Hand-over note after the visit to the hand clinic

The clinic wants a powered four-finger partial hand prosthesis for the right hand, driven by the wearer's own muscle signals. It is for people who have lost all four fingers but kept the palm, thumb and wrist. Today they can't carry a bag or steady a bottle on that side. The clinic network expects 300 hands a year, each fitted to one wearer.

The first wearer's measurements, with knuckles and finger lengths matched to her left hand:
- Her palm ends 44.5 mm behind the index knuckle line and 35.5 mm behind the little finger's.
- Index, middle, ring and little finger are 98, 98, 88 and 80 mm from knuckle to tip, along the finger.
- Her forearm is 64 mm across where something can be worn.
- She has two usable muscle sites: the little-finger edge of the palm and the back of the hand.

What it has to do:
- Each finger moves on its own, so that she can point and pinch.
- Each fingertip lifts 0.5 kg.
- Each finger carries 5 kg hung close to its knuckle, for minutes at a time and without power.
- The empty hand closes fully within 1.5 s.
- Open, it takes a 66 mm drinks can against her own thumb.
- The thumb stays free, and the wrist bends at least 60° each way.

Limits:
- No more than 100 mm across the four fingers and their knuckles.
- No more than 600 g for everything she wears.

It is worn all day on sweaty skin and gets splashed at the tap, but is never put under water. She changes the batteries with her left hand, without tools. The clinic must be able to replace one finger without opening the rest of the hand or undoing any wires.

## Design

**A bag in the crook, half a kilo at the tip**

Two loads size the finger. A bag handle lies in the crook, about 19 mm in front of the knuckle: 49 N × 0.019 m = 0.93 N m, held for minutes without power.

At the fingertip 0.5 kg is 4.9 N. I want one motor a finger, with the middle joint coupled to the knuckle, so the drive feels the load through both joints. With the load 6 mm short of the end, a long finger has 92 mm to the knuckle and 44 mm to the middle joint. At a coupling of 1.09 that makes 4.9 × (0.092 + 1.09 × 0.044) = 0.69 N m. The little finger needs 4.9 × (0.0745 + 1.09 × 0.034) = 0.55 N m.

**Where four motors can go**

The palm is the obvious place, but she still has hers. After a 2.5 mm socket wall, 42 mm is left behind the index knuckle and 33 mm behind the little one. A 10 mm gearmotor of enough power is 41.5 mm long, its shorter sister 34 mm, and neither length includes the gears at the knuckle. So each motor lies inside its own first link and moves with it. The links are 48 mm from knuckle to middle joint on three fingers and 40.5 mm on the little one. They are 14.2 mm wide round the motor, and the knuckles stand 21 to 22 mm apart.

**Holding without current**

Spur or bevel gears down to the knuckle would waste less, but they run backwards. The motor would then have to draw current for as long as the bag hangs there, or I would need a brake. A worm holds by itself. Mine has one start, module 0.5 and a 6 mm pitch diameter, so its lead angle is 4.8°. It walks round a fixed sector of a 25-tooth wheel. A 1:1 bevel pair turns the corner from the motor, whose gearhead is 64:1, so the whole ratio is 64 × 25 = 1600.

The price is efficiency: I count on 73% in the gearhead, 92% in the bevels and only 30% in the worm. At 3.4 mN m an ampere that leaves, rounded down, 1.09 N m an ampere at the knuckle. The controller chops at 0.9 A, and at 0.6 A for the little finger, which gives 0.98 and 0.65 N m. The first covers the fingertip load, the second only just, and both only as a short peak. At 20,000 rpm the knuckle turns at 75° a second, so its 90° take 1.2 s.

On the wheel's 6.25 mm pitch radius the bag pushes with 0.93 / 0.00625 = 149 N, and a stall with 157 N. The wheel is phosphor bronze with a hobbed throat, against a polished steel worm. A milled 7075 carrier holds the gearhead and two flanged bronze bushes for the worm. The wheel sits in a separate forked foot, because a hob can't pass a foot that is one piece with it.

**The middle joint**

An aramid cord is anchored in the foot and runs over a bump on it, under the motor and round two drums in the fingertip. The cord's radii are 4.4 mm at the knuckle and 4.05 mm at the tip, and that ratio is the 1.09. The middle joint goes from 10° to 108°. A linkage would couple the joints too, but it pushes as well as pulls, so a knock on the back of the fingertip would reach the gears. With a cord the tip just folds, and a coil spring straightens it again. At 4.9 N on the tip the two legs share 4.9 × 44 / 4.05 = 53 N.

**A finger that comes off**

The foot ends in a 4.92 mm square tang, which slides into a broached 5 mm square in an aluminium knuckle block and is locked by one M3 grub screw from the palm side. Wires across the knuckle would bend at every grip and have to be undone to change a finger. Instead, two gilt leaves in the link slide on gilt tracks beside the wheel. The tracks run down the foot and meet spring contacts in the block.

The block's weakest place is the neck where sleeve meets flange, 4.8 mm thick. The bag acts 38 mm in front of it: 49 × 0.038 = 1.9 N m. On a section 15.6 mm wide that is 32 MPa, and about 40 MPa with the square hole taken out. 6061-T6 yields at 276 MPa.

**One plate, and a shell for each wearer**

Each block stands on a 2 mm stainless plate with three M2 screws. The plate steps back 9 mm for the little finger. Screws straight into a plastic shell would be simpler, but the bag pulls on the lower two with about 70 N each, and M2 threads in plastic creep under such a pull. The plate is bonded into the frame and screwed at its three tangs.

Frame and socket differ for every wearer, so nothing there may need a steel tool. The frame is sintered nylon with 2.4 mm walls. The socket is silicone cured between a cast of the hand and printed shells, with a collar for the thumb and a zip at the palm's edge for getting in. Four M4 screws join the two. The finger housings, tips and pods are sintered as well; at 1,200 fingers a year in two lengths I prefer that to moulds. The small round pieces are turned. The bevel gears, 2,400 of one shape, are metal injection moulded and hardened.

**Across the wrist**

There is no room on the hand for batteries, so controller and cells sit on a strap round the forearm. Two 3.7 V, 800 mAh cells in series give 7.4 V. With all four motors at their limits the bridges draw 3 × 0.9 + 0.6 = 3.3 A, under the packs' 5 A cut-off.

Finger leads run between frame and socket to a small board on the back of the hand, which also amplifies the muscle signals close to the electrodes. Twelve fine wires then cross the wrist inside a rubber bellows. It lies 41 mm from the wrist's axis, so each degree changes its length by 0.72 mm. Its 13 folds draw out by 69 mm and shut by 51 mm. An aramid tether with 56 mm to give comes taut before the wires do.

**Putting it together**

The drive is built in its carrier and slid into the housing from behind. The foot goes in between the lugs, the spindle is pressed through, and the knuckle bushes are bonded in. The fingertip follows with its spring already in it, and then the cord. Plate, blocks and leads go into the frame, then the fingers, then the socket from the wrist side, then bellows and wristband. Silicone finger covers go on last. To change a finger, the clinic takes off the hood over its knuckle (two screws), backs off the grub screw and pulls.

**Check against the note**

- Fingers that move singly: met, with four drives.
- 0.5 kg at each fingertip: to be tested. It needs 0.69 of 0.98 N m, and 0.55 of 0.65 on the little finger, plus a few hundredths for the return spring and the finger's own weight, which is thin if the worm falls short of 30%. The little finger would then need a higher current limit.
- 5 kg near each knuckle, unpowered: missed, since a handle can slide out to the middle joint. The block has margin on paper; the carrier, the nylon lugs and the wheel's teeth need a proof load. Whether the socket stays on her palm under that pull has to be worked out too.
- Closing within 1.5 s: met, 1.2 s empty.
- 66 mm can: to be tested with her thumb.
- Thumb free: not shown. It comes out through a 33 mm bore, but 1.6 mm of silicone wraps its ball. If that hinders her, the collar must be cut back.
- Wrist 60° each way: to be tested on the wearer. The tether allows 56 / 0.72 = 78° of flexion and the folds 51 / 0.72 = 71° of extension, but I don't know yet how stiff the bellows feels.
- Width: met, 86 mm over the hoods and about 90 mm over the bent fingers, which spread a little.
- Finger lengths: met at 98, 98, 88 and 80.5 mm.
- Room in front of the palm: met; the socket's inner face lies at 44.5 mm.
- Forearm: met, the strap's bore is 64 mm.
- Muscle sites: met, with a pair of electrodes on each.
- 600 g: about 500 g by estimate, to be weighed.
- Sweat and splashes: not met yet. The boards are to be varnished, which isn't in the model yet. The cover is a finger's only seal and stops short of the knuckle, so the tracks and leaves there need a shroud or seal before release.
- Batteries by the left hand: to be tested. No tool is needed, but each pack sits between two catches 52 mm apart, which she opens with a fingernail.
- Finger change: met, no wire is undone.
- 300 a year, each fitted: not shown. Frame and socket need no steel tool, but the hours of casting, sintering and silicone work in each hand have to be added up.

One weak spot I can't accept. There is no slip clutch, so 5 kg far out on a finger would overload the gears, and the bag could land on her feet: a handle that slides to the middle joint already asks 49 × 0.048 = 2.4 N m of them. The wearer's instructions forbid hanging one farther out than the crook, but that doesn't stop it from sliding. Before release the first link must be reshaped so that a handle stays near the knuckle, and tried with a loaded bag. What has to be worked out is where a ridge can stand. With the finger closed, the underside of the knuckle block lies 17 mm out along the link, so a ridge that leaves 10 mm for a handle stands at 27 mm. A thin cord lying against it would ask up to 49 × 0.027 = 1.3 N m, where I sized the gears for 0.93. Either the gears must bear that or the block must make room, and the ridge must suit the cover and a can as well. The model still has the first link without that new shape.

Two others stay open. The return spring opens the tip with about 28 N mm against some 26 from cover, weight and friction, so it needs a trial on a sample, and a longer arm or a thinner cover at the joint to gain margin. The worm's play lets an open finger rock by nearly 2° until the cord takes it up; about half of that is end play, which shims at the bushes must reduce.

design.py (build123d, millimetres) builds the pieces and their assembly, and ends with product, the parts list, where each made piece names the folder of its shop programs. Its other words: bodies: what moves as one, the first standing still; joins: how the copies of a body hold; joints: a tree, each at 0 in the pose drawn; stops: copies that meet at the end of a range; couples: gears, screws, belts and cables; followers: pushed along until they touch; springs: their two ends; cables: drawn only; order: each copy with the way it comes from, and how far; show: about six seconds of the product at work; stands: false if it is held, hung or bolted down; mounted: what a wall, door or bench holds; slings: cloth or cord fast to two bodies; yearly: how many are made in a year; spec: the ratings, loads, sizes and flows of such a product; drives: what moves each axis; tools: tool points with their payload; harnesses: wires and cables with their ends, holds and runs, cut to length; tolerances: datums, sizes and fits that matter, by piece. Part 1 of 3:

FILE: design.py
"""Powered four-finger partial hand prosthesis, right hand."""

import math
from bisect import bisect
from functools import cache

from build123d import *


# The hand's axes: x toward the fingertips, y toward the thumb, z out of its back; origin on the index knuckle.
HAND_YAW, HAND_PITCH, HAND_ROLL = -6, -11, 16
HAND = Pos(6.5, -2, 54.5) * Rot(Z=HAND_YAW - 90) * Rot(Y=HAND_PITCH) * Rot(X=HAND_ROLL)
PLATE_STEP = 9  # the little finger stands back
FINGERS = {  # knuckle, fan angle, first link, tip link
    "index": ((0, 0, 0), 2, "long", "long"),
    "middle": ((0, -22, 5), 1, "long", "long"),
    "ring": ((0, -43, 1.5), 1, "long", "short"),
    "little": ((-PLATE_STEP, -64.5, -2), -4, "short", "short"),
}
TRAVEL, FLEX = 90, 25  # the knuckle's travel, and how far it is closed
COUPLING, MIDDLE_OPEN, END_BEND = 1.09, 10, 20
MIDDLE_FLEX = MIDDLE_OPEN + COUPLING * FLEX
LINK = {"long": 48, "short": 40.5}  # knuckle to middle pivot
PIVOT_Z = 10.5
TIP = {"long": (29, 21), "short": (21, 19)}  # middle pivot to the fixed bend, and on to the end

# A finger's axes: origin on its knuckle, x along the first link, z out of its back.
MODULE, PRESSURE_ANGLE, BACKLASH = 0.5, 20, 0.05
WHEEL_TEETH, WHEEL_W, WHEEL_FLAT, WHEEL_PLAY = 25, 4, 3.3, 0.15  # its play in the foot's slot
WHEEL_D, WHEEL_HALF = 14.2, (WHEEL_W - WHEEL_PLAY) / 2  # over the rims of its throat
WORM_PITCH_D, WORM_L, WORM_BORE, WORM_MOUTH = 6, 6.3, 2.45, 3
WORM_D, WORM_ROOT_D, LEAD = WORM_PITCH_D + 2 * MODULE, WORM_PITCH_D - 2.5 * MODULE, math.pi * MODULE
LEAD_ANGLE = math.degrees(math.atan(MODULE / WORM_PITCH_D))  # 4.8 degrees: the worm holds a grip without current
WORM_X = -(MODULE * WHEEL_TEETH + WORM_PITCH_D) / 2
WORM_THINNING, CARRIER_SEAT_ZONE = 0.06, 0.05  # the thread is cut thin, for a centre distance that the carrier's screw seats set
WORM_SHAFT_D = WORM_BORE + 0.02
THROAT_D, THROAT_R, HOB_R = MODULE * (WHEEL_TEETH + 2), WORM_D / 2, WORM_D / 2 + 0.1
BUSH_BORE, BUSH_D, BUSH_FLANGE_D, BUSH_FLANGE_T = 2.5, 4, 5.5, 0.5
BEVEL_TEETH, BEVEL_D, BEVEL_HUB_D = 16, 8.7, 4.6
BEVEL_FRONT, BEVEL_BACK, BEVEL_SEAT = 2.6, 4.6, 6.5  # from the cone's apex
SHAFT_D, SHAFT_FLAT, SHAFT_PLAY = 2, 0.7, 0.015  # the gearhead's 2 mm D-shaft
MOTOR_D, MOTOR_Z, GEARHEAD_L = 10, 12.5, 17
MOTOR_L = {size: length - 6.5 for size, length in LINK.items()}
RATED_TORQUE = {"long": 0.49, "short": 0.33}  # N m at the knuckle, from 1.5 W and 1 W
CHOP_AMPS, TORQUE_AN_AMP = {"long": 0.9, "short": 0.6}, 1.09  # twice the rated current, and N m at the knuckle
NOSE_D, NOSE_PITCH = 6, 0.5  # the gearhead's M6 x 0.5 nose
CAP_D, CAP_L = 6.5, 2.5  # the motor's brush cap, with its two flying leads
CARRIER_W, CARRIER_BACK, SPINE_X, MOTOR_LIMB = 10, -16.3, -13.1, 2.5
LIMB_IN, LIMB_OUT, LIMB_END, WHEEL_ROOM = 3.7, 5.9, -6.2, 7.3
LIMB_TOP, LIMB_BACK, HUB_WELL = 7.5, -12.5, 5.2  # the upper limb stands higher, round a well for the bevel's hub
LIMB_RISE = LIMB_TOP - LIMB_OUT
LEDGE_R, LEDGE_T, LEDGE_IN, LEDGE_FRONT = WHEEL_ROOM - 0.1, 1.5, 3.5, 1  # inside each lug, under the carrier's motor limb
CARRIER_SCREW_X, CARRIER_SCREW_Z, CARRIER_TOP_R = -14.4, 3.9, 4.95
LINK_W, LINK_TOP, LINK_BOTTOM, LINK_WALL = 14.2, 19, 3, 1
LUG_IN, CHANNEL_W, COWL_Z, FLARE_END = 5.05, 9, 1.7, 19
BRIDGE_X, BRIDGE_T, RIB_W, RIB_TOP = 7, 1.5, 4.4, 7  # the closing stop
SPINDLE_D, LUG_BORE, PIVOT_D, PIVOT_HEAD_D, PIN_D, PIN_HOLE = 3, 4.5, 2.5, 4.5, 1.5, 1.55  # the pins are bonded in
PIN_L = {"Roller": 13.8, "Horn": 6.8, "Tip": 9.8}  # DIN 5402 needle rollers
CLIP_D, CLIP_T, CLIP_GROOVE = 1.9, 0.5, 0.55  # DIN 6799 1.9
FOOT_W, FOOT_FRONT, FOOT_BACK, SHOULDER_X = 6.4, 2.8, -5.5, -8.5
TANG, TANG_PLAY, TANG_L, TANG_Z, GRUB_X = 5, 0.04, 10, -10.5, -13
PILOT_D, PILOT_MOUTH, SPINDLE_MOUTH, PROBE_MOUTH = 5.2, 6, 3.4, 3.8
M2_CLEAR, M2_MEDIUM, M2_SINK = 2.2, 2.4, 4.6  # ISO 10642 M2; ISO 273 fine in cut pieces, medium in the sintered lids
M16_CLEAR, M16_SINK = 1.8, 3  # countersunk M1.6
TENDON_D, BUMP_R, DRUM_R = 0.6, 4.1, 3.75  # the tendon's radii at the two joints stand as 1.09 to 1
TENDON_Y, TENDON_GROOVE, SADDLE_R = 4.1, 1.1, 3
BOLLARD_Z, EYE_X, EYE_Z, EYE_W = -3.1, -4.2, -5.9, 1  # the tendon is threaded through an eye under a bollard inside the foot
STOP_D, STOP_L, STOP_Z, KNOT_L, TAKE_UP = 2.2, 2, 3.7, 1.8, 1.5  # behind a stop is room for its knot, and for shims that take up a bedded tendon
STOP_PLATE_T, STOP_PLATE_W, STOP_PLATE_Z, STOP_PLATE_WEB = 0.8, 13.4, (2, 7.3), 0.8
ROLLER_D, ROLLER_L, ROLLER_BACK, ROLLER_Z = 3, 9.8, 8.5, 5.3
ROLLER_FLANGE_D, ROLLER_FLANGE_T = 4.2, 0.45
ROLLER_LAND_D, ROLLER_LAND_L, ROLLER_GROOVE = 3.8, 6.6, 0.5  # the land between its two grooves, and their floors' width
TONGUE_W, EAR_R, EAR_IN, EAR_OUT, TUBE_BACK = 6.8, 4.4, 3.6, 5.9, 4.7
CHEEK_IN, CHEEK_OUT, CHEEK_BACK, HEEL_Z = 6.2, 8.1, 15, (3.4, 6.4)
CLIP_SEAT, CLIP_WAY, CLIP_PLAY = 6.6, 5.2, 0.1  # a pivot's clip lies between ear and cheek
SPRING_D, SPRING_WIRE, SPRING_COILS, SPRING_FREE, SPRING_TENSION = 4, 0.55, 45, 29.6, 3  # its free length inside the hooks, and the newtons wound into it
SPRING_SLOT, HORN, HORN_R = 4.4, (3.6, 4.7), 1.7  # the spring's pin in the first link, from the pivot
SPRING_SPAN, SPRING_DIP = 34.8, {"long": 13, "short": 16.5}  # on to its pin in the tip
SPRING_WAY = [(8, 9), (-1.5, 9), (-1.5, 0.3), (-4, -4.6), (8, -4.6)]  # the tongue's slot: as the finger closes, the spring sinks in between the two pivots
CLAMP_X, CLAMP_Z, CLAMP_SCREW = (8.7, 19.7), 2.4, (16.4, 3.9, 3.6)
SADDLE = (7.8, STOP_Z - SADDLE_R - TENDON_D / 2)
INSULATOR_T, INSULATOR_R, TRACK_T, TRACK_R = 0.8, 5.3, 0.3, (3, 4.9)
TRACK_W, TRACK_LEG_X, TOE_X, TOE_H, TOE_R = 2.4, -1.6, -7.4, 2.6, 0.6
WIPER_T, WIPER_W, WIPER_ROOT, WIPER_BEND_R, WIPER_AT = 0.2, 2.4, 2.9, 0.6, (16.4, 1.5)
WIPER_LEGS, WIPER_FREE = [(9.2, 2.5), (0.8, 12), (0.6, -15)], 6.5  # length and slope of arm, knee and lip; the arm is bent so much further than it sits
WIPER_PAD, WIPER_TAG, WIPER_TAG_W, WIPER_TAG_TURN = 2 * (LINK_BOTTOM - WIPER_AT[1]), (0.4, 1.8), 1.4, 35
RIVET_D, RIVET_HOLE, RIVET_X, RIVET_WELL = 1, 1.05, 15, (2.3, 1.2)
RIVET_CAP_D, RIVET_CAP_T = 3.6, 0.5
DUCT_D, DUCT_X, DUCT_Y, DUCT_Z, DUCT_WALL, LEAD_GROOVE = 1.2, 17.5, 5.55, (3.7, 9.4), 0.8, 1.4  # a motor lead's own way
LUG_NOSE = -0.5
BLOCK_W, BLOCK_TOP, BLOCK_BOTTOM, SLEEVE_TOP = 15.6, 12, -17, -6.5
FLANGE_X, PLATE_X, BLOCK_SCREW_X = -17.8, -23.5, -19.5
BLOCK_SCREWS = [(0, 5), (-4, -2), (4, -2)]
PROBE_Y, PROBE_D, PROBE_L, PROBE_OUT, PROBE_SLEEVE_D, PROBE_SLEEVE_L = 5.3, 1.5, 13.7, 1.1, 3, 8
PROBE_COLLAR_D, HOLDER_PROBE_L = 2, 7
FAIRING_SCREW_X, FAIRING_SCREW_Y, FAIRING_SEAT = -20, 4, 14
FRAME_FRONT = -22
FAIRING_ROWS = [(FRAME_FRONT + 0.1, 9.8, 23), (-15, 9.8, 25.6), (-8, 9.8, 26.4), (-1.5, 9.8, 25.2), (5, 9.8, 22)]  # x, half width, top
FAIRING_ROOM = [(FLANGE_X + 0.2, 8.7, 21), (-12, 8.7, 24), (-6, 8.7, 24.6), (0, 8.7, 23.1), (5.5, 8.7, 20.6)]

# Covers: place along the finger, half width, depth below and above, fullness below and above, and the dip between the joint's ears.
COVER_WALL, COVER_MOUTH, COVER_DOME, BEND_R = 1.25, 1, 6, 16
NAIL_Z, NAIL_WALL = 4.4, 1
COVER_WALLS = [(-21, COVER_WALL), (-16, 0.7), (14, 0.7), (19, COVER_WALL)]  # thin where the middle joint bends it
RIDGE, CREASE, SEAM = (0.9, 0.4), (0.6, 0.25), (0.3, 0.15)  # radius, and height or depth
JOINT_RIDGE = [-2, -3.3, -3.3, -1.5, 1.3, 2.7, 3]  # its way along the finger, from an ear to the middle of the back


def cover_rows(link, tip):
    bend, end = TIP[tip][0], sum(TIP[tip])
    return [(-LINK[link], 8.35, 8.8, 9.75, 3.4, 2.6, 0), (-30, 8.6, 8.9, 9.8, 3.4, 2.5, 0), (-12, 9, 9, 9.8, 3.2, 2.4, 0),
            (-4, 10, 9, 10.7, 2.8, 3, 0.7), (1, 10.3, 8.7, 10.7, 2.6, 3, 0.9), (11, 8.1, 7.4, 8.1, 2.5, 2.5, 0),
            (bend - 4, 7, 6.4, 6.8, 2.5, 2.5, 0), (bend, 7, 6.3, 6.9, 2.5, 2.6, 0), (bend + 5, 6.4, 5.9, 5.8, 2.5, 2.5, 0),
            (end - COVER_DOME, 6.4, 5.8, 5.4, 2.4, 2.6, 0)]


# The stepped plate: its outline (y, z) from the step round the index and back, and the little finger's seat.
PLATE_T, PLATE_BEND_R, STEP_Y, LEAD_HOLE = 2, 2, -52.3, 6
STEP_Z = (-14.5, 8)
PLATE_TOP, PLATE_WAIST = 13.5, -9.5
PLATE_MAIN = [(-46.5, STEP_Z[1]), (-45.5, PLATE_TOP, 2), (1, PLATE_TOP, 2), (7.5, 6, 3), (7.5, -16, 4), (-6, -16, 2), (-13, PLATE_WAIST, 2), (-32, PLATE_WAIST, 2), (-37, STEP_Z[0], 2)]
PLATE_LITTLE = [(-56.5, STEP_Z[0], 1), (-60, -17.5, 2), (-71, -17.5, 5.5), (-71, STEP_Z[1], 4)]
PLATE_TANGS, PLATE_TANG_W, PLATE_TANG_L = [(-6, PLATE_TOP), (-37, PLATE_TOP), (-22, PLATE_WAIST)], 8, 15.5
PLATE_FOOT_TOP, PLATE_FOOT_Z, PALM_SCREW = 27, 23.5, (-35.5, PLATE_TANGS[2][0], -16.5)  # the two upper tangs end in feet

# The shell: outlines (y, z) round the hand, from the thumb over the back to the palm, at even steps toward the wrist.
SHELL_START, SHELL_STEP = -18, -14
SHELL = [
    [(10, -17), (11, 0), (9, 14), (2, 20), (-10, 22), (-23, 25), (-42, 21), (-58, 17), (-71, 11), (-77, -13), (-67, -21), (-45, -18), (-23, -16), (-3, -20)],
    [(16, -19), (20, -1), (17, 16), (7, 27), (-8, 32), (-24, 32), (-42, 27), (-58, 21), (-72, 12), (-77, -13), (-67, -21), (-45, -18), (-23, -16), (-2, -21)],
    [(28, -28), (31, -3), (27, 18), (12, 33), (-7, 41), (-25, 40), (-43, 33), (-58, 25), (-71, 13), (-75, -10), (-64, -19), (-44, -22), (-21, -26), (5, -34)],
    [(33, -35), (38, -4), (34, 21), (16, 39), (-6, 48), (-26, 47), (-44, 38), (-58, 27), (-69, 14), (-71, -5), (-61, -17), (-43, -26), (-19, -34), (9, -46)],
    [(32, -33), (39, -2), (37, 22), (18, 42), (-5, 53), (-25, 52), (-42, 43), (-56, 31), (-66, 17), (-67, -1), (-57, -14), (-41, -24), (-17, -32), (10, -44)],
    [(28, -20), (38, 3), (36, 26), (19, 44), (-3, 55), (-22, 55), (-38, 47), (-50, 36), (-57, 22), (-57, 6), (-49, -6), (-35, -15), (-14, -22), (9, -29)],
    [(25, -4), (35, 12), (34, 31), (19, 48), (0, 57), (-17, 56), (-30, 50), (-39, 40), (-44, 28), (-43, 15), (-37, 4), (-26, -4), (-10, -10), (9, -12)],
    [(24, 3), (34, 17), (33, 34), (20, 50), (3, 58), (-12, 57), (-24, 52), (-32, 42), (-36, 31), (-35, 20), (-30, 10), (-20, 2), (-7, -3), (9, -4)],
]
PALM_RISE = [  # how far the wearer's palm lies above each of these points
    [0, 0, 0, 0, 0, 0, 0, 0, 0, 0, 0, 0, 0, 0],
    [0, 0, 0, 0, 0, 0, 0, 0, 0, 0, 0, 0, 0, 0],
    [10, 2, 0, 0, 0, 0, 0, 0, 0, 1, 3, 7, 12, 14],
    [18, 4, 0, 0, 0, 0, 0, 0, 0, 2, 6, 14, 24, 27],
    [21, 6, 0, 0, 0, 0, 0, 0, 0, 3, 8, 16, 25, 29],
    [15, 6, 0, 0, 0, 0, 0, 0, 0, 3, 6, 12, 17, 20],
    [4, 2, 0, 0, 0, 0, 0, 0, 0, 0, 1, 4, 6, 7],
    [0, 0, 0, 0, 0, 0, 0, 0, 0, 0, 0, 0, 0, 0],
]
HEEL_RISE = [0, 0, 0, 0, 0.7, 1, 1, 1]  # the share of that rise which the frame's heel takes
FRAME_WALL, SOCKET_WALL, SOCKET_END = 2.4, 2.5, -42
NOSE_BACK, NOSE_FLOOR = SOCKET_END + 0.3, -28
NOSE = [(NOSE_FLOOR, 60), (NOSE_FLOOR, -1, 2), (NOSE_BACK, -1), (NOSE_BACK, -12), (NOSE_FLOOR, -12, 2), (NOSE_FLOOR, -31, 2), (NOSE_BACK, -31), (NOSE_BACK, -41),
        (-35, -41), (-35, -90), (0, -90), (0, 60)]  # the frame's solid end from above: the leads rise between the two ribs that take the plate's feet
HEEL_HOLLOW = [(-45, 14), (-45, -38), (-56, -38), (-56, -58), (-80, -58), (-80, 14)]
FRAME_TRIM = Plane((-75, 0, 0), x_dir=(0, 1, 0), z_dir=(1, 0, 0.2))  # the frame's rear edge
WIRE_ROOM = [0, 0, 1.5, 4.6, 4.6, 4.6, 4.6, 4.6, 4.6, 2.5, 0.5, 0, 0, 0]  # between frame and socket at each point of an outline
TERMINAL_ROOM = [0, 0, 0, 1, 4.6, 4.6, 1.5, 0, 0, 0, 0, 0, 0, 0]  # what runs on of it behind the frame, under the bellows carrier
SOCKET_WAY, PLATE_WAY = (-1, 0.22, 0.3), (-1, 0.2, 0)
PLATE_RUN, PLATE_LIFT = (12.5, 6), 1.2  # the rear of the plate's way lies a step higher, which keeps a wall under it
THUMB, THUMB_D, THUMB_WALL = Plane((-38, 28.5, -21), z_dir=(0.77, 0.56, -0.3)), 33, 1.6  # the collar's rim
THUMB_ROOT = [((-51, 24, -15.5), (0.85, 0.46, -0.25), 39), ((-65, 18.5, -5), (0.88, 0.3, -0.37), 40), ((-88, 7, 18), (0.95, 0.1, -0.3), 32)]  # middle, facing, bore
THUMB_TRIM_Y, THUMB_TRIM = 17, [(-77, -2), (-70, 5, 12), (-48, 5, 10), (-44, 2), (-50, -24), (-57, -34), (-59.5, -34), (-65.5, -29.5, 4), (-77, -29.5)]  # from the side: the frame's rim ends in a land of 1 mm
# Places on the socket: x, and the angle round the hand from the thumb's side.
SOCKET_MIDDLE = (-15, 8)
BACK_ANCHORS, PALM_ANCHORS = [(-52, 52), (-52, 145)], [(-63, 212), (-63, 275)]
ELECTRODES = [(-51, 180), (-63, 176), (-53, 116), (-66, 116), (-73, 158)]  # a pair at the palm's edge, a pair on the back, ground
ANCHOR_D, ANCHOR_FLANGE_D, ANCHOR_FLANGE_T, ANCHOR_L = 6.5, 15, 0.7, 4  # it stands on the outside of the socket's wall
ANCHOR_SEAT = ANCHOR_L + 2.2  # where the head of its M4 x 6 bears
BOSS_D, BOSS_TOP_D, BOSS_ROOT = 19, 13, 4  # the silicone over an anchor
ANCHOR_HOLE, ANCHOR_HOLES = 2.5, [(5.3, 60 * k) for k in range(6)]
ZIP, ZIP_W, ZIP_COIL, ZIP_SLIT, ZIP_L = Plane((-81, -45, -2.5), x_dir=(-35, 24, 9), z_dir=(-3, -2.5, -5)), 16, 4, 1.5, 42  # on the palm's edge
DOME_D, DOME_H, DOME_R, DOME_STUD, DOME_RELIEF = 9, 2.5, 2, 4.8, (2.3, 1.5)
SPACER_D, SPACER_L, SEAT_DEPTH = 5, 2, 2.3  # dome and washer squeeze the silicone by 13%
WASHER_T, EYELET_T, EYELET_L, EYELET_TURNS = 0.5, 0.3, 6.5, [25, -10, 40, 0, 10]

# The axes of wrist and wristband: y up the forearm; each pod has z outward from the arm's middle.
ARM_YAW, ARM_PITCH = -4, 0.5
WRIST = Pos(16.6, 163, 54.7) * Rot(Z=ARM_YAW) * Rot(X=ARM_PITCH)
BAND_BACK = 40  # the band lies far enough up the forearm to leave the wrist free
BAND = WRIST * Pos(Y=BAND_BACK)
BAND_R, STRAP_T, STRAP_W, STRAP_GAP, STRAP_AT = 34, 2, 56, 14, 140  # the closure lies on the palm side
TAB_T, TAB_W, TAB_SPAN = 1.5, 38, 80
POD_TOP, POD_WALL, POD_R, POD_LID = 47, 1.3, 4, 2.5
CASE_TILT, CASE_SHIFT, CASE_W, CASE_L = -24, -8, 38, STRAP_W
BOARD_Z, BOARD_T = 39, 0.8
BOARD_W, BOARD_Y, BOARD_NOTCH = 34, (5, 44), (11, 7.5)
CASE_SCREWS, BUTTON_AT, BUTTON_D, SWITCH_H = [(-13.5, 11.5), (13.5, 11.5), (0, 40.5)], (0, 33), 6, 1.9
CASE_WIRE_Y, SWITCH_TRAVEL, BUTTON_PLAY, BUTTON_SUNK, BUTTON_GUIDE = 48, 0.3, 0.3, 0.8, 2.6
PACK_TILTS, PACK_SHIFT, PACK_W, PACK_L, PACK_Z, PACK_WALL = (7, -89), 15, 43, 52, 38, 0.9
PACK_R, HOLDER_RIB_D, HOLDER_RIB_Z = 2.5, 5, 31
CATCH_W, CATCH_T, CATCH_Z, CATCH_TOP, DECK_T, DECK_LIP = 13, 1.3, 44.3, POD_TOP - 0.6, 4, 1
CATCH_ROOT, CATCH_BARB, CATCH_PLAY, CATCH_LEAD = 35.8, 0.6, 0.2, 1
PACK_END, PEG_D, PEG_H = 3.2, 2.6, 2.2
CELL, CELL_X, STUD_X, STUD_Y = (30, 43, 6.5), 10.2, 28.6, 5
TERMINAL_SHIFT, TERMINAL_W, TERMINAL_Y, TERMINAL_TOP = -4, 36.4, (-77, -41), 45.4
TERMINAL_FLOOR, TERMINAL_SCREW, TERMINAL_SCREWS = 36.6, (0, -53), [(-13, -46.5), (13, -46.5)]
LINK_BOARD_W, LINK_BOARD_Y = 33, (-61, -43)
LEAD_SOCKET_X, LEAD_SOCKET_Y = (13.7, 7.85, 2, -3.85, -11.7), -57.8  # JST SH, four fingers and the electrodes
WRIST_SOCKET_Y, PACK_SOCKETS = (-49, 8.8), [(10, 36.8), (-10, 36.8)]  # JST SH 12 on both boards, and JST EH 2
WRIST_NETS = ["EMG1", "EMG2", "+3V3", "GND", "M4A", "M4B", "M3A", "M3B", "M2A", "M2B", "M1A", "M1B"]
ELECTRODE_NETS = ["E1A", "E1B", "E2A", "E2B", "BODY"]
BELLOWS_X, BELLOWS_Z, BELLOWS_NECK, BELLOWS_BORE, BELLOWS_WALL = CASE_SHIFT, 41, (19, 6), (31, 4), 0.8
BELLOWS_FOLD, BELLOWS_FLANK, BELLOWS_FOLDS = 4.2, 2, 13  # the folds draw out by 69 mm and shut by 51, at 0.72 mm a degree of the wrist
TETHER_X, TETHER_POST, TETHER_SWING, LINK_SWING, LINK_LOOP = -13.5, 2.4, 11.6, 11.5, 10  # how far the tether and the wires swing to each side in it
COLLAR_T, COLLAR_SCREW_X, SPIGOT_L, BEAD_H, BEAD_L = 2, 14.7, 4, 0.5, 1

FROM_BASE = (Align.CENTER, Align.CENTER, Align.MIN)
X, Y, Z = Vector(1, 0, 0), Vector(0, 1, 0), Vector(0, 0, 1)
SIDES = (1, -1)


def polar(r, degrees):
    return r * math.cos(math.radians(degrees)), r * math.sin(math.radians(degrees))


def spot(place, *point):
    return (place * Pos(*point)).position


def way(place, *direction):
    return (spot(place, *direction) - place.position).normalized()


def outline(corners, plane=Plane.XZ):
    """A sketch through corners (u, v) or, rounded, (u, v, radius)."""
    with BuildSketch(plane) as sketch:
        Polygon(*[c[:2] for c in corners], align=None)
        for u, v, radius in (c for c in corners if len(c) == 3):
            fillet(sketch.vertices().sort_by_distance((u, v, 0))[0], radius)
    return sketch.sketch


def oblong(plane, width, height, radius, at=(0, 0)):
    with BuildSketch(plane) as sketch:
        with Locations(at):
            RectangleRounded(width, height, radius)
    return sketch.sketch


def grown(sketch, by):
    return Face(sketch.face().outer_wire().offset_2d(by))


def rod(start, along, d, length, mode=Mode.ADD):
    with Locations(Plane(start, z_dir=along)):
        Cylinder(d / 2, length, align=FROM_BASE, mode=mode)


def bore(start, along, d, depth, mouth=0):
    """A hole, with a 90 degree countersink or lead-in of the diameter mouth."""
    rod(start, along, d, depth, Mode.SUBTRACT)
    if mouth:
        with Locations(Plane(start, z_dir=along)):
            Cone(mouth / 2, d / 2, (mouth - d) / 2, align=FROM_BASE, mode=Mode.SUBTRACT)


def slab(xs, ys, zs, mode=Mode.ADD):
    """A box between limits; a single number is a width about the middle."""
    spans = [sorted(s) if isinstance(s, tuple) else (-s / 2, s / 2) for s in (xs, ys, zs)]
    with Locations(tuple(a for a, b in spans)):
        Box(*(b - a for a, b in spans), align=Align.MIN, mode=mode)


def pocket(xs, ys, zs):
    slab(xs, ys, zs, Mode.SUBTRACT)


def turned(profile):
    """A round piece about z from its half section (radius, z)."""
    with BuildPart() as piece:
        revolve(outline(profile), Axis.Z)
    return piece.part


def ring(points):
    """A smooth closed outline through an even number of points, as two edges."""
    half = len(points) // 2
    ways = [(points[k + 1] - points[k - 1]) * (2 / 3) - (points[k + 2] - points[k - 2]) / 12 for k in (0, half)]
    return Wire([Edge.make_spline(part, ends, parameters=list(range(half + 1)), scale=False)
                 for part, ends in ((points[:half + 1], ways), (points[half:] + points[:1], ways[::-1]))])


def half_tooth(teeth, r, shift=0):
    """Half the angle that an involute tooth spans at the radius r, cut with the hob standing off by shift."""
    pitch_r, pressure = MODULE * teeth / 2, math.radians(PRESSURE_ANGLE)
    roll = math.acos(min(1, pitch_r * math.cos(pressure) / r))
    thickness = LEAD / 2 - BACKLASH + 2 * shift * math.tan(pressure)
    return math.degrees(thickness / (2 * pitch_r) + math.tan(pressure) - pressure - math.tan(roll) + roll)


def toothed(teeth, flank, plane):
    """A gear's outline; flank: root, pitch and tip point as (radius, half angle)."""
    with BuildSketch(plane) as sketch:
        with BuildLine():
            for middle in (k * 360 / teeth for k in range(teeth)):
                rising = [polar(r, middle - a) for r, a in flank]
                falling = [polar(r, middle + a) for r, a in reversed(flank)]
                ThreePointArc(*rising)
                Line(rising[-1], falling[0])
                ThreePointArc(*falling)
                Line(falling[-1], polar(flank[0][0], middle + 360 / teeth - flank[0][1]))
        make_face()
    return sketch.sketch


# ---------------------------------------------------------------- outer shapes


def finger_station(s, tip):
    """The plane across a bent finger, s from the middle pivot, in the tip link's axes."""
    corner, before, bend = (0, -MIDDLE_FLEX, MIDDLE_FLEX) if s < TIP[tip][0] / 2 else (TIP[tip][0], 0, END_BEND)
    run, reach = s - corner, BEND_R * math.tan(math.radians(bend / 2))
    if abs(run) >= reach:
        return Pos(corner) * Rot(Y=before + bend * (run > 0)) * Pos(run)
    return Pos(corner) * Rot(Y=before) * Pos(-reach, 0, -BEND_R) * Rot(Y=bend * (run + reach) / (2 * reach)) * Pos(Z=BEND_R)


def between(rows, s):
    """The sizes at s, on curves through the rows that never overshoot them."""
    rates = [[(v - u) / (b[0] - a[0]) for u, v in zip(a, b)] for a, b in zip(rows, rows[1:])]
    slopes = [rates[0], *([2 * p * q / (p + q) if p * q > 0 else 0 for p, q in zip(a, b)] for a, b in zip(rates, rates[1:])), rates[-1]]
    k = min(max(bisect([r[0] for r in rows], s) - 1, 0), len(rows) - 2)
    h = rows[k + 1][0] - rows[k][0]
    t = min(max((s - rows[k][0]) / h, 0), 1)
    return [(1 + 2 * t) * (1 - t) ** 2 * a + t * (1 - t) ** 2 * h * p + t * t * (3 - 2 * t) * b + t * t * (t - 1) * h * q
            for a, b, p, q in zip(rows[k], rows[k + 1], slopes[k], slopes[k + 1])][1:]


def finger_point(link, tip, s, angle, inset=0, size=1):
    """A point of the covered finger, s from the middle pivot and so many degrees round from the thumb's side."""
    half, below, above, full_below, full_above, dip = between(cover_rows(link, tip), s)
    c, n = polar(1, angle)
    high, full = (above - dip * n ** 12, full_above) if n > 0 else (below, full_below)
    r = size / (abs(c) ** full + abs(n) ** full) ** (1 / full)
    return spot(finger_station(s, tip), 0, (half - inset) * r * c, (high - inset) * r * n)


@cache
def finger_body(link, tip, start, inset=0):
    """The covered finger from start to its domed end, or what lies inset under that skin; None: under the cover's own wall."""
    last = cover_rows(link, tip)[-1][0]
    count = round((last - start) / 2.5)
    stations = [(start + (last - start) * k / count, 1) for k in range(count + 1)]
    stations += [(last + polar(COVER_DOME - (COVER_WALL if inset is None else inset), a)[1], polar(1, a)[0]) for a in (21, 41, 60, 78)]
    walls = [between(COVER_WALLS, s)[0] if inset is None else inset for s, size in stations]
    return Solid.make_loft([ring([finger_point(link, tip, s, a, wall, size) for a in range(-162, 198, 18)]) for (s, size), wall in zip(stations, walls)])


def hood(rows, bottom):
    """A round-topped tunnel through rows of x, half width and top."""
    with BuildPart() as body:
        for x, half, top in rows:
            with BuildSketch(Plane.YZ.offset(x)):
                with BuildLine():
                    ThreePointArc((half, top - half), (0, top), (-half, top - half))
                    Polyline((-half, top - half), (-half, bottom), (half, bottom), (half, top - half))
                make_face()
        loft()
    return body.part


@cache
def shell_body(inset=0, wired=False, heel=False):
    """The hand's shape, or what lies inset under it; wired: under the room for the wires too; heel: with the frame's heel under the palm."""
    rows = [(k, *(v for (y, z), rise in zip(row, PALM_RISE[k]) for v in (y, z + rise * (HEEL_RISE[k] if heel else 1)))) for k, row in enumerate(SHELL)]
    fine = [(k / 3, between(rows, k / 3)) for k in range(3 * len(rows) - 2)]
    grid = [[Vector(SHELL_START + k * SHELL_STEP, y, z) for y, z in zip(row[::2], row[1::2])] for k, row in fine]
    sections = []
    for k, row in enumerate(grid):
        points = []
        for i, point in enumerate(row):
            along = grid[max(k - 1, 0)][i] - grid[min(k + 1, len(grid) - 1)][i]
            normal = (row[(i + 1) % len(row)] - row[i - 1]).cross(along).normalized()
            across = Vector(0, normal.Y, normal.Z)
            fade = min(max(FRAME_TRIM.to_local_coords(point).Z / 12 + 0.2, 0), 1)
            room = TERMINAL_ROOM[i] + (WIRE_ROOM[i] - TERMINAL_ROOM[i]) * fade * fade * (3 - 2 * fade)
            points.append(point - across * ((inset + room * wired) / across.length ** 2))
        sections.append(ring(points))
    return Solid.make_loft(sections)


def thumb_body(grow=0, past=0):
    """The ball of the thumb, from the collar's rim back into the hand."""
    rows = [(THUMB.origin + THUMB.z_dir * past, THUMB.z_dir, THUMB_D - past / 2), *THUMB_ROOT]
    planes = [(Plane(at, x_dir=Z.cross(Vector(facing)), z_dir=facing), d / 2 + grow) for at, facing, d in rows]
    return Solid.make_loft([ring([plane.from_local_coords(polar(r, a)) for a in range(80, 440, 30)]) for plane, r in planes])


# ---------------------------------------------------------------- the finger's fixed part


def throat_shift(z):
    """How far the hob, fed in toward the axis, stands off at z from the wheel's middle."""
    return HOB_R - math.sqrt(HOB_R ** 2 - z ** 2)


def wheel_section(z):
    pitch_r, shift = MODULE * WHEEL_TEETH / 2, throat_shift(z)
    root, top = pitch_r - 1.25 * MODULE + shift, THROAT_D / 2 + 0.15 + 0.7 * shift
    twist = math.degrees(z * math.tan(math.radians(LEAD_ANGLE)) / pitch_r)
    return toothed(WHEEL_TEETH, [(r, half_tooth(WHEEL_TEETH, r, shift)) for r in (root, (root + top) / 2, top)], Plane(Pos(Z=z) * Rot(Z=twist)))


def make_worm_wheel():
    """A sector of the 25-tooth wheel, throated so that the worm bears along lines; its lower flat sits on the floor of the foot's slot."""
    with BuildPart() as wheel:
        loft([wheel_section(z) for z in (-WHEEL_HALF, 0, WHEEL_HALF)])
        slab((-WHEEL_D, WHEEL_FLAT), (-WHEEL_FLAT, WHEEL_D), WHEEL_W + 1, Mode.INTERSECT)
        Cylinder(WHEEL_D / 2, WHEEL_W + 1, mode=Mode.INTERSECT)
        Torus(THROAT_D / 2 + THROAT_R, THROAT_R, mode=Mode.SUBTRACT)
        for side in SIDES:
            bore((0, 0, side * WHEEL_HALF), -side * Z, SPINDLE_D, WHEEL_W, SPINDLE_MOUTH)
    return wheel.part


def foot_outline():
    """The foot from the side: the bump that the tendon rides on, the leg and the tang."""
    low, high = TANG_Z - TANG / 2 + TANG_PLAY, TANG_Z + TANG / 2 - TANG_PLAY
    end = SHOULDER_X - TANG_L
    with BuildSketch(Plane.XZ) as sketch:
        add(outline([(FOOT_FRONT, 0), polar(BUMP_R, 160), (FOOT_BACK, -WHEEL_FLAT + 0.2), (FOOT_BACK, high, 1.7), (end + 0.5, high), (end, high - 0.5),
                     (end, low + 0.5), (end + 0.5, low), (FOOT_FRONT, low, 2)], Plane.XY))
        Circle(BUMP_R)
        fillet([v for v in sketch.vertices() if abs(math.hypot(v.X, v.Y) - BUMP_R) < 1e-4 and v.Y < -1], 2)
    return sketch.sketch


def make_foot():
    """A fork round the wheel, since a hob can't pass a foot that is one with it"""
    with BuildPart() as eye:  # shut all round, so that a slack tendon can't leave the bollard
        with BuildSketch(Plane.XZ):
            with Locations((EYE_X, (BOLLARD_Z + EYE_Z) / 2)):
                SlotCenterToCenter(BOLLARD_Z - EYE_Z, EYE_W, 90)
        extrude(amount=FOOT_W, both=True)
        bore((0, 0, BOLLARD_Z), -X, WHEEL_W, -FOOT_BACK)
    with BuildPart() as foot:
        extrude(foot_outline(), FOOT_W / 2, both=True)
        pocket(WHEEL_D, WHEEL_W, (-WHEEL_FLAT, BUMP_R))
        pocket((SHOULDER_X, -BUMP_R), FOOT_W, (-WHEEL_FLAT, BUMP_R))
        add(eye.part, mode=Mode.SUBTRACT)
        for side in SIDES:
            pocket((SHOULDER_X, SHOULDER_X - TANG_L), (side * (TANG / 2 - TANG_PLAY), side * FOOT_W), (0, BLOCK_BOTTOM))
            bore((0, side * FOOT_W / 2, 0), -side * Y, SPINDLE_D, FOOT_W, SPINDLE_MOUTH)
    return foot.part


SPINDLE = [(0, -LINK_W / 2), (SPINDLE_D / 2 - 0.2, -LINK_W / 2), (SPINDLE_D / 2 + 0.01, 0.4 - LINK_W / 2),
           (SPINDLE_D / 2 + 0.01, LINK_W / 2 - 0.4), (SPINDLE_D / 2 - 0.2, LINK_W / 2), (0, LINK_W / 2)]


def make_spindle():
    """0.02 tight in wheel and foot; the lugs' bushes turn on its ends."""
    return turned(SPINDLE)


def make_insulator():
    """Carries a track, and is the flange that keeps the tendon on the bump; it leaves the foot's eye free for threading."""
    back = EYE_X + EYE_W / 2 + 0.2
    with BuildPart() as insulator:
        with BuildSketch():
            Circle(INSULATOR_R)
            add(outline([(1, 0), (back, 0), (back, TANG_Z + 2.2, 1), (TOE_X + 0.4, TANG_Z + 2.2), (TOE_X + 0.4, TANG_Z - 2.2), (1, TANG_Z - 2.2, 1.5)], Plane.XY))
            Circle(SPINDLE_D / 2 + 0.1, mode=Mode.SUBTRACT)
        extrude(amount=INSULATOR_T)
    return insulator.part


def track_outline(end):
    """A track in the flat: an arc about the spindle, and a tail down the foot and back to x = end."""
    left, right, low, high = TRACK_LEG_X - TRACK_W / 2, TRACK_LEG_X + TRACK_W / 2, TANG_Z - TRACK_W / 2, TANG_Z + TRACK_W / 2
    with BuildSketch() as sketch:
        Circle(TRACK_R[1])
        Polygon((0, 0), (left, 0), (left, -6), (6, -6), (6, 7), align=None, mode=Mode.INTERSECT)
        add(outline([(right, -3), (left, -3), (left, high, 0.5), (end, high), (end, low), (right, low, 1)], Plane.XY))
        Circle(TRACK_R[0], mode=Mode.SUBTRACT)
        with Locations((left, 0)):
            Rectangle(4, 4, mode=Mode.SUBTRACT)
    return sketch.sketch


def track(side):
    """The toe is bent outward, to meet the block's spring contact."""
    with BuildPart() as strip:
        extrude(track_outline(TOE_X + 2), TRACK_T)
        toe = [(TOE_X + 2, 0), (TOE_X + 2, TRACK_T), (TOE_X + TRACK_T, TRACK_T, TOE_R), (TOE_X + TRACK_T, TOE_H), (TOE_X, TOE_H), (TOE_X, 0, TOE_R + TRACK_T)]
        extrude(outline(toe, Plane.XZ.offset(-TANG_Z)), TRACK_W / 2, both=True)
        if side < 0:
            mirror(about=Plane.XY, mode=Mode.REPLACE)
    return strip.part


def make_right_track():
    return track(1)


def make_left_track():
    return track(-1)


# ---------------------------------------------------------------- first link and drive


def carrier_outline():
    """The three limbs from the side: one for the gearhead, two for the worm. The upper one carries the worm's thrust on to the housing, both ways."""
    top = MOTOR_Z + MOTOR_D / 2
    with BuildSketch(Plane.XZ) as sketch:
        add(outline([(CARRIER_BACK, -LIMB_OUT, 1), (LIMB_END, -LIMB_OUT, 0.5), (LIMB_END, -LIMB_IN), (SPINE_X, -LIMB_IN, 1.3), (SPINE_X, LIMB_IN, 1.3),
                     (0, LIMB_IN), (0, top), (-MOTOR_LIMB, top), (-MOTOR_LIMB, 9.8, 1.5), (-4.8, LIMB_TOP, 1.3),
                     (LIMB_BACK, LIMB_TOP, 1), (LIMB_BACK - LIMB_RISE, LIMB_OUT, 1.3), (CARRIER_BACK, LIMB_OUT)], Plane.XY))
        Circle(WHEEL_ROOM, mode=Mode.SUBTRACT)
    return sketch.sketch


def make_gear_carrier():
    with BuildPart() as carrier:
        extrude(carrier_outline(), CARRIER_W / 2, both=True)
        fillet(carrier.edges().filter_by(Axis.X).group_by(Axis.Z)[-1], CARRIER_TOP_R)  # pilots in the housing's bore
        bore((0, 0, MOTOR_Z), -X, NOSE_D, MOTOR_LIMB + 1.5)
        bore((WORM_X, 0, LIMB_TOP), -Z, HUB_WELL, LIMB_RISE)
        bore((WORM_X, 0, LIMB_OUT + 1), -Z, BUSH_D, 2 * LIMB_OUT + 1)
        for side in SIDES:
            bore((CARRIER_SCREW_X, CARRIER_W / 2, side * CARRIER_SCREW_Z), -Y, 1.6, CARRIER_W)  # M1.6
    return carrier.part


BUSH_L = LIMB_OUT - LIMB_IN
BUSH = [(BUSH_BORE / 2, -BUSH_FLANGE_T), (BUSH_FLANGE_D / 2, -BUSH_FLANGE_T), (BUSH_FLANGE_D / 2, 0), (BUSH_D / 2 + 0.01, 0),
        (BUSH_D / 2 + 0.01, BUSH_L - 0.3), (BUSH_D / 2 - 0.15, BUSH_L), (BUSH_BORE / 2, BUSH_L)]


def make_worm_bush():
    """0.02 tight in its limb; the flange takes the worm's thrust."""
    return turned(BUSH)


def worm_gap(d):
    """The width of the worm's groove at the diameter d."""
    return LEAD / 2 + WORM_THINNING + (d - WORM_PITCH_D) * math.tan(math.radians(PRESSURE_ANGLE))


def make_worm():
    """One start, right-handed; a crest stands on +x at z = 0."""
    over = WORM_D + 0.2
    gap = outline([(WORM_ROOT_D / 2, -worm_gap(WORM_ROOT_D) / 2), (over / 2, -worm_gap(over) / 2), (over / 2, worm_gap(over) / 2), (WORM_ROOT_D / 2, worm_gap(WORM_ROOT_D) / 2)])
    groove = sweep(gap, Helix(LEAD, LEAD, WORM_PITCH_D / 2), is_frenet=True)
    with BuildPart() as worm:
        Cylinder(WORM_D / 2, WORM_L, rotation=(0, 0, 90))
        for turn in range(-3, 3):
            add(Pos(Z=(turn + 0.25) * LEAD) * Rot(Z=-90) * groove, mode=Mode.SUBTRACT)
        bore((0, 0, WORM_L / 2), -Z, WORM_BORE, WORM_L, WORM_MOUTH)
    return worm.part


SHAFT_SEAT, SHAFT_TOP = MOTOR_Z - BEVEL_SEAT, MOTOR_Z - BEVEL_FRONT
WORM_SHAFT = [(0, -LIMB_OUT), (WORM_SHAFT_D / 2 - 0.2, -LIMB_OUT), (WORM_SHAFT_D / 2, 0.4 - LIMB_OUT), (WORM_SHAFT_D / 2, SHAFT_SEAT),
              (SHAFT_D / 2 - SHAFT_PLAY, SHAFT_SEAT), (SHAFT_D / 2 - SHAFT_PLAY, SHAFT_TOP - 0.3), (SHAFT_D / 2 - 0.2, SHAFT_TOP), (0, SHAFT_TOP)]


def make_worm_shaft():
    """0.02 tight in the worm, 0.03 free in the bushes; the bevel sits on its flat."""
    with BuildPart() as shaft:
        revolve(outline(WORM_SHAFT), Axis.Z)
        pocket((SHAFT_FLAT - SHAFT_PLAY, SHAFT_D), SHAFT_D, (SHAFT_SEAT, SHAFT_TOP))
    return shaft.part


def bevel_teeth(depth):
    """The section of a mitre gear at that depth below its apex, from the tooth form on its back cone."""
    virtual, slant = BEVEL_TEETH * math.sqrt(2), math.sqrt(0.5)
    pitch_r, flank = MODULE * BEVEL_TEETH / 2, []
    for height in (-1.25 * MODULE, 0, MODULE):
        flank.append(((pitch_r + height * slant) * depth / (pitch_r - height * slant), half_tooth(virtual, MODULE * virtual / 2 + height) / slant))
    return toothed(BEVEL_TEETH, flank, Plane.XY.offset(-depth))


def make_bevel_gear():
    """Origin at the cone's apex."""
    with BuildPart() as gear:
        loft([bevel_teeth(BEVEL_FRONT), bevel_teeth(BEVEL_BACK)], ruled=True)
        with Locations((0, 0, -BEVEL_BACK)):
            Cone(BEVEL_D / 2, BEVEL_D / 2 - 0.05, BEVEL_BACK - BEVEL_FRONT, align=FROM_BASE, rotation=(0, 0, 180 / BEVEL_TEETH), mode=Mode.INTERSECT)
        with Locations((0, 0, -BEVEL_SEAT)):
            Cone(BEVEL_HUB_D / 2 - 0.05, BEVEL_HUB_D / 2, BEVEL_SEAT - BEVEL_BACK, align=FROM_BASE)
        with BuildSketch():
            Circle(SHAFT_D / 2)
            with Locations((SHAFT_FLAT + SHAFT_D / 2, 0)):
                Rectangle(SHAFT_D, SHAFT_D, mode=Mode.SUBTRACT)
        extrude(amount=-BEVEL_SEAT, mode=Mode.SUBTRACT)
    return gear.part


def gearmotor(size):
    """Round all over, so that it goes into the housing wherever its nose thread comes tight."""
    length = MOTOR_L[size]
    with BuildPart() as case:
        rod((0, 0, MOTOR_Z), X, MOTOR_D, GEARHEAD_L)
        rod((GEARHEAD_L, 0, MOTOR_Z), X, MOTOR_D - 0.1, length - GEARHEAD_L - CAP_L)
        chamfer(case.faces().sort_by(Axis.X)[-1].edges(), 0.5)
        rod((length, 0, MOTOR_Z), -X, CAP_D, CAP_L)
        rod((0, 0, MOTOR_Z), -X, NOSE_D, MOTOR_LIMB)
        bore((-MOTOR_LIMB, 0, MOTOR_Z), X, SHAFT_D, MOTOR_LIMB + 3.3)
    return case.part


def make_long_gearmotor():
    return gearmotor("long")


def make_short_gearmotor():
    return gearmotor("short")


def make_gearhead_shaft():
    """In the axes of the bevel gear that it carries."""
    with BuildPart() as shaft:
        rod((0, 0, -BEVEL_FRONT), -Z, SHAFT_D - 2 * SHAFT_PLAY, 3 - WORM_X - BEVEL_FRONT)
        pocket((SHAFT_FLAT - SHAFT_PLAY, SHAFT_D), SHAFT_D, (-BEVEL_SEAT, 0))
    return shaft.part


def link_section(plane, half, bottom, top, round_below, round_above):
    return outline([(-half, bottom, round_below), (half, bottom, round_below), (half, top, round_above), (-half, top, round_above)], plane)


def cowl_zone(gap=0):
    """What belongs to the cowl, seen from the side."""
    return outline([(-20, COWL_Z + gap), (-6.5 - gap, COWL_Z + gap), (-MOTOR_LIMB - gap, 6 + gap), (-MOTOR_LIMB - gap, 20), (-20, 20)])


def cheeks():
    """They hold the middle pivots' outer ends, so that a pinch from the side bears on a span of 14 mm."""
    with BuildPart() as pair:
        with BuildSketch(Plane.XZ):
            Circle(EAR_R)
            Rectangle(CHEEK_BACK, 2 * EAR_R, align=(Align.MAX, Align.CENTER))
        extrude(amount=CHEEK_OUT, dir=Y)
        plan = [(EAR_R, CHEEK_IN), (EAR_R, CHEEK_OUT), (-TUBE_BACK - 2, CHEEK_OUT), (-CHEEK_BACK, CHEEK_IN)]
        extrude(outline(plan, Plane.XY), EAR_R + 1, both=True, mode=Mode.INTERSECT)
        pocket((-CLIP_WAY / 2, EAR_R + 1), (0, CLIP_SEAT), 2 * EAR_R + 1)
        mirror(about=Plane.XZ)
    return pair.part


def ledges():
    """The carrier's motor limb bears on them when the finger opens, so that the gearmotor is no lever."""
    with BuildPart() as pair:
        with BuildSketch(Plane.XZ.offset(LEDGE_IN)):
            Circle(LEDGE_R)
            Circle(LEDGE_R - LEDGE_T, mode=Mode.SUBTRACT)
        extrude(amount=LUG_IN - LEDGE_IN)
        slab((-MOTOR_LIMB, LEDGE_FRONT), LINK_W, (0, MOTOR_Z), Mode.INTERSECT)
        mirror(about=Plane.XZ)
    return pair.part

def housing(size):
    """The first link: a tube for the gearmotor, two lugs that straddle the wheel, and a tongue between two cheeks for the tip."""
    length, half = LINK[size], LINK_W / 2
    end, floor = length - TUBE_BACK, LINK_BOTTOM + LINK_WALL
    horn = (length + HORN[0], PIVOT_Z + HORN[1])
    with BuildPart() as link:
        extrude(link_section(Plane.YZ.offset(-MOTOR_LIMB), half, LINK_BOTTOM, LINK_TOP, 3.5, LINK_TOP - MOTOR_Z), end + MOTOR_LIMB)
        extrude(outline([(CARRIER_BACK, -LIMB_OUT, 1), (2, -LIMB_OUT, 5), (FLARE_END, LUG_NOSE, 2), (FLARE_END, 8), (CARRIER_BACK, 8)]), half, both=True)
        extrude(cowl_zone(), half, both=True, mode=Mode.SUBTRACT)
        with BuildSketch(Plane.XZ):
            Polygon((end - 1, PIVOT_Z - 3), (length, PIVOT_Z - 3.5), (horn[0] + 1.1, horn[1] - 1.2), (horn[0] + 0.4, horn[1] + 1.6), (end - 1, LINK_TOP - 1.2), align=None)
            with Locations((length, PIVOT_Z)):
                Circle(EAR_R)
            with Locations(horn):
                Circle(HORN_R)
        extrude(amount=TONGUE_W / 2, both=True)
        extrude(Pos(length, 0, PIVOT_Z) * outline(SPRING_WAY), SPRING_SLOT / 2, both=True, mode=Mode.SUBTRACT)
        add(Pos(length, 0, PIVOT_Z) * cheeks())
        # Motor bore, the gap between the lugs, and the tendon's channel.
        bore((-MOTOR_LIMB, 0, MOTOR_Z), X, MOTOR_D + 0.3, MOTOR_L[size] + MOTOR_LIMB + 0.4, MOTOR_D + 0.8)
        extrude(outline([(CARRIER_BACK, -LIMB_OUT), (FLARE_END, -LIMB_OUT), (FLARE_END, LINK_BOTTOM), (BRIDGE_X, LINK_BOTTOM), (BRIDGE_X, floor), (FLARE_END, floor),
                         (FLARE_END, 9), (0, 9), (0, MOTOR_Z), (CARRIER_BACK, MOTOR_Z)]), LUG_IN, both=True, mode=Mode.SUBTRACT)
        extrude(link_section(Plane.YZ, CHANNEL_W / 2, floor, MOTOR_Z, 1, 0.1), MOTOR_L[size] + 0.4, mode=Mode.SUBTRACT)
        pocket((length - ROLLER_BACK - ROLLER_FLANGE_D / 2 - 0.4, end), ROLLER_L + 0.4, (0, ROLLER_Z + ROLLER_FLANGE_D / 2 + 0.3))
        add(ledges())
        # A ribbed bridge between the lugs meets the foot 1 degree past closed, with 90 N at stall.
        slab((BRIDGE_X, FLARE_END), 2 * LUG_IN, (LINK_BOTTOM, LINK_BOTTOM + BRIDGE_T))
        extrude(outline([(BRIDGE_X, floor), (FLARE_END + 6, floor), (FLARE_END - 3, RIB_TOP), (BRIDGE_X, RIB_TOP)]), RIB_W / 2, both=True)
        # Each motor lead lies in a groove that the motor shuts, and drops to its tag through a duct that is walled off from the tendon.
        left, right, outer = DUCT_X - LEAD_GROOVE / 2, DUCT_X + LEAD_GROOVE / 2, DUCT_Y + DUCT_D / 2 + 0.05
        low, high, last = MOTOR_Z - LEAD_GROOVE / 2, MOTOR_Z + LEAD_GROOVE / 2, MOTOR_L[size] + 0.4
        extrude(outline([(left, DUCT_Z[1]), (left, high, 2.5), (last, high), (last, low), (right, low, 2.2), (right, DUCT_Z[1])]), outer, both=True, mode=Mode.SUBTRACT)
        for side in SIDES:
            inner = side * (DUCT_Y - DUCT_D / 2 - DUCT_WALL)
            slab((left - DUCT_WALL, FLARE_END), (inner, side * LUG_IN), (floor, DUCT_Z[1]))
            pocket((left, right), (inner, side * outer), (-LIMB_OUT, DUCT_Z[0]))
            bore((DUCT_X, side * DUCT_Y, DUCT_Z[0]), Z, DUCT_D, DUCT_Z[1] - DUCT_Z[0])
            bore((RIVET_X, side * half, WIPER_AT[1]), -side * Y, RIVET_CAP_D + 0.2, RIVET_CAP_T)
            bore((RIVET_X, side * half, WIPER_AT[1]), -side * Y, *RIVET_WELL)
            bore((RIVET_X, side * half, WIPER_AT[1]), -side * Y, RIVET_HOLE, half)
            bore((CARRIER_SCREW_X, side * half, -CARRIER_SCREW_Z), -side * Y, M16_CLEAR, half, M16_SINK)
            bore((0, side * half, 0), -side * Y, LUG_BORE, half, LUG_BORE + 0.6)
        extrude(outline([(end - 1.8, LINK_BOTTOM), (end, LINK_BOTTOM), (end, LINK_BOTTOM + 2.5)]), half, both=True, mode=Mode.SUBTRACT)
        bore((length, CHEEK_OUT, PIVOT_Z), -Y, PIVOT_D, 2 * CHEEK_OUT)
        for x, z in (horn, (length - ROLLER_BACK, ROLLER_Z)):
            bore((x, CHEEK_OUT, z), -Y, PIN_HOLE, 2 * CHEEK_OUT)
    return link.part


def make_long_housing():
    return housing("long")


def make_short_housing():
    return housing("short")


LUG_BUSH_BORE, LUG_BUSH_L = SPINDLE_D + 0.05, (LINK_W - FOOT_W) / 2 - INSULATOR_T - 0.1
LUG_BUSH = [(LUG_BUSH_BORE / 2, 0), (LUG_BORE / 2 - 0.02, 0), (LUG_BORE / 2 - 0.02, LUG_BUSH_L - 0.3), (LUG_BORE / 2 - 0.15, LUG_BUSH_L), (LUG_BUSH_BORE / 2, LUG_BUSH_L)]


def make_knuckle_bush():
    """Pushed into its lug to 0.1 from the insulator and bonded there, which sets the link's end play."""
    return turned(LUG_BUSH)


def make_gear_cowl():
    """Round about the knuckle, so that it turns under the fairing."""
    with BuildPart() as room:
        revolve(link_section(Plane.YZ, LUG_IN, 0.5, LINK_TOP - 0.9, 0.1, 4.6), Axis.Y, -100)
        pocket((CARRIER_BACK + LINK_WALL, -20), LINK_W, (LIMB_OUT + 0.1, 20))
    with BuildPart() as cowl:
        revolve(link_section(Plane.YZ, LINK_W / 2, 1, LINK_TOP, 0.1, LINK_TOP - MOTOR_Z), Axis.Y, -90)
        slab((CARRIER_BACK, -5), LINK_W, (COWL_Z, LIMB_OUT + 0.1))
        extrude(cowl_zone(0.1), LINK_W, both=True, mode=Mode.INTERSECT)
        pocket((CARRIER_BACK, -20), LINK_W, (0, 20))
        add(room.part, mode=Mode.SUBTRACT)
        over_limb = [(0, LIMB_TOP + 0.3), (LIMB_BACK - 0.2, LIMB_TOP + 0.3), (LIMB_BACK - LIMB_RISE - 0.4, LIMB_OUT + 0.1), (CARRIER_BACK, LIMB_OUT + 0.1)]
        extrude(outline([(CARRIER_BACK, 0), (0, 0), *over_limb]), LUG_IN, both=True, mode=Mode.SUBTRACT)
        for side in SIDES:
            bore((CARRIER_SCREW_X, side * LINK_W / 2, CARRIER_SCREW_Z), -side * Y, M16_CLEAR, LINK_W / 2, M16_SINK)
    return cowl.part


def wiper_plan(tag, arm):
    """Tag, pad and arm; the pad's edge lies against the link's bridge, which keeps the leaf from turning."""
    with BuildSketch() as sketch:
        Rectangle(tag, WIPER_TAG_W, align=(Align.MAX, Align.CENTER))
        Rectangle(arm, WIPER_W, align=(Align.MIN, Align.CENTER))
        Rectangle(WIPER_ROOT - 0.3, WIPER_PAD, align=(Align.MIN, Align.CENTER))
        with Locations((WIPER_AT[0] - RIVET_X, 0)):
            Circle(RIVET_HOLE / 2, mode=Mode.SUBTRACT)
    return sketch.sketch


def make_sliding_contact():
    """A leaf that is riveted to a lug and rides on a track with its knee; its solder tag stands off from the nylon.
    Sprung back by 1.13 mm it presses with 0.6 N; lug, end play and bend stray by 0.52 in all, which leaves 0.3 to 0.9 N, under 0.5% of strain."""
    heel = Vector(-WIPER_TAG[0], 0)
    under, slopes = [heel - Vector(polar(WIPER_TAG[1], -WIPER_TAG_TURN)), heel, Vector(WIPER_ROOT, 0)], [-WIPER_TAG_TURN, 0]
    for length, slope in WIPER_LEGS:
        under.append(under[-1] + Vector(polar(length, slope)))
        slopes.append(slope)
    lower, upper = [], []
    for point, before, after in zip(under, slopes[:1] + slopes, slopes + slopes[-1:]):
        over = point + Vector(polar(WIPER_T / math.cos(math.radians(after - before) / 2), 90 + (before + after) / 2))
        lower.append((point.X, point.Y, *[WIPER_BEND_R + WIPER_T * (after > before)] * (after != before)))
        upper.append((over.X, over.Y, *[WIPER_BEND_R + WIPER_T * (after < before)] * (after != before)))
    with BuildPart() as leaf:
        extrude(outline(lower + upper[::-1]), WIPER_PAD, both=True)
        extrude(wiper_plan(1 - under[0].X, under[-1].X + 1), WIPER_TAG[1], both=True, mode=Mode.INTERSECT)
    return leaf.part


def make_rivet_cap():
    """Bonded flush into the flank over the rivet's sunk head, which is live; the epoxy fills the well."""
    with BuildPart() as cap:
        Cylinder(RIVET_CAP_D / 2, RIVET_CAP_T, align=FROM_BASE)
    return cap.part


ROLLER_FLANGE_IN = ROLLER_L / 2 - ROLLER_FLANGE_T
ROLLER_END = [(ROLLER_LAND_D / 2, ROLLER_LAND_L / 2), (ROLLER_D / 2, ROLLER_FLANGE_IN - ROLLER_GROOVE), (ROLLER_D / 2, ROLLER_FLANGE_IN),
              (ROLLER_FLANGE_D / 2, ROLLER_FLANGE_IN), (ROLLER_FLANGE_D / 2, ROLLER_L / 2), (PIN_D / 2 + 0.05, ROLLER_L / 2)]


def make_roller():
    """0.1 free on its pin. Its grooves spread the tendon's legs into line with the tip's drums; a leg that was slack slides back down the sloped flank."""
    return turned(ROLLER_END + [(r, -z) for r, z in reversed(ROLLER_END)])


# ---------------------------------------------------------------- tip link and cover

PIVOT_L, PIVOT_HEAD_T, CLIP_AT = CHEEK_OUT - SPRING_SLOT / 2, 0.7, CHEEK_OUT - CLIP_SEAT + CLIP_PLAY
PIVOT = [(0, -PIVOT_HEAD_T), (PIVOT_HEAD_D / 2, -PIVOT_HEAD_T), (PIVOT_HEAD_D / 2, 0), (PIVOT_D / 2 - 0.02, 0),
         (PIVOT_D / 2 - 0.02, PIVOT_L - 0.2), (PIVOT_D / 2 - 0.3, PIVOT_L), (0, PIVOT_L)]


def make_middle_pivot():
    """One from each side, with the spring's slot left free between them; each carries an ear in double shear, between cheek and tongue."""
    with BuildPart() as pivot:
        revolve(outline(PIVOT), Axis.Z)
        with BuildSketch(Plane.XY.offset(CLIP_AT)):
            Circle(PIVOT_D)
            Circle(CLIP_D / 2, mode=Mode.SUBTRACT)
        extrude(amount=CLIP_GROOVE, mode=Mode.SUBTRACT)
    return pivot.part


def nail(tip, under=0):
    """Cuts the nail's flat on a finger's end, or the flat that lies so far under it."""
    plane = Plane(finger_station(sum(TIP[tip]) - COVER_DOME, tip) * Pos(Z=NAIL_Z - under) * Rot(Y=7))
    extrude(oblong(plane, 14 + 2 * under, 9 + 2 * under, 3 + under, at=(2, 0)), 4, mode=Mode.SUBTRACT)


def spring_line(size):
    """In the tip's axes, with z from the spring's pin in the first link to its pin in the tip."""
    return Pos(spot(Rot(Y=-MIDDLE_FLEX), HORN[0], 0, HORN[1])) * Rot(Y=90 + SPRING_DIP[size])


def spring_eye(size):
    return spot(spring_line(size), 0, 0, SPRING_SPAN)


def spring_room(size):
    """Where the return spring swings inside the tip, with a round bed for it when the finger is closed."""
    x, y, z = spring_eye(size)
    room = [(0, -4), (9.8, -4), (9.8, -2.2), (x - 1, z - 2.3), (x + 1.7, z - 1.5), (x + 1.7, z + 0.7), (x - 0.2, z + 2.3), (0, 8.7)]
    extrude(outline(room), SPRING_SLOT / 2, both=True, mode=Mode.SUBTRACT)
    closed = spot(Rot(Y=-MIDDLE_OPEN - COUPLING * TRAVEL), HORN[0], 0, HORN[1]) - 0.5 * Z
    bore(closed, spring_eye(size) - closed, SPRING_D + 0.2, SPRING_SPAN)
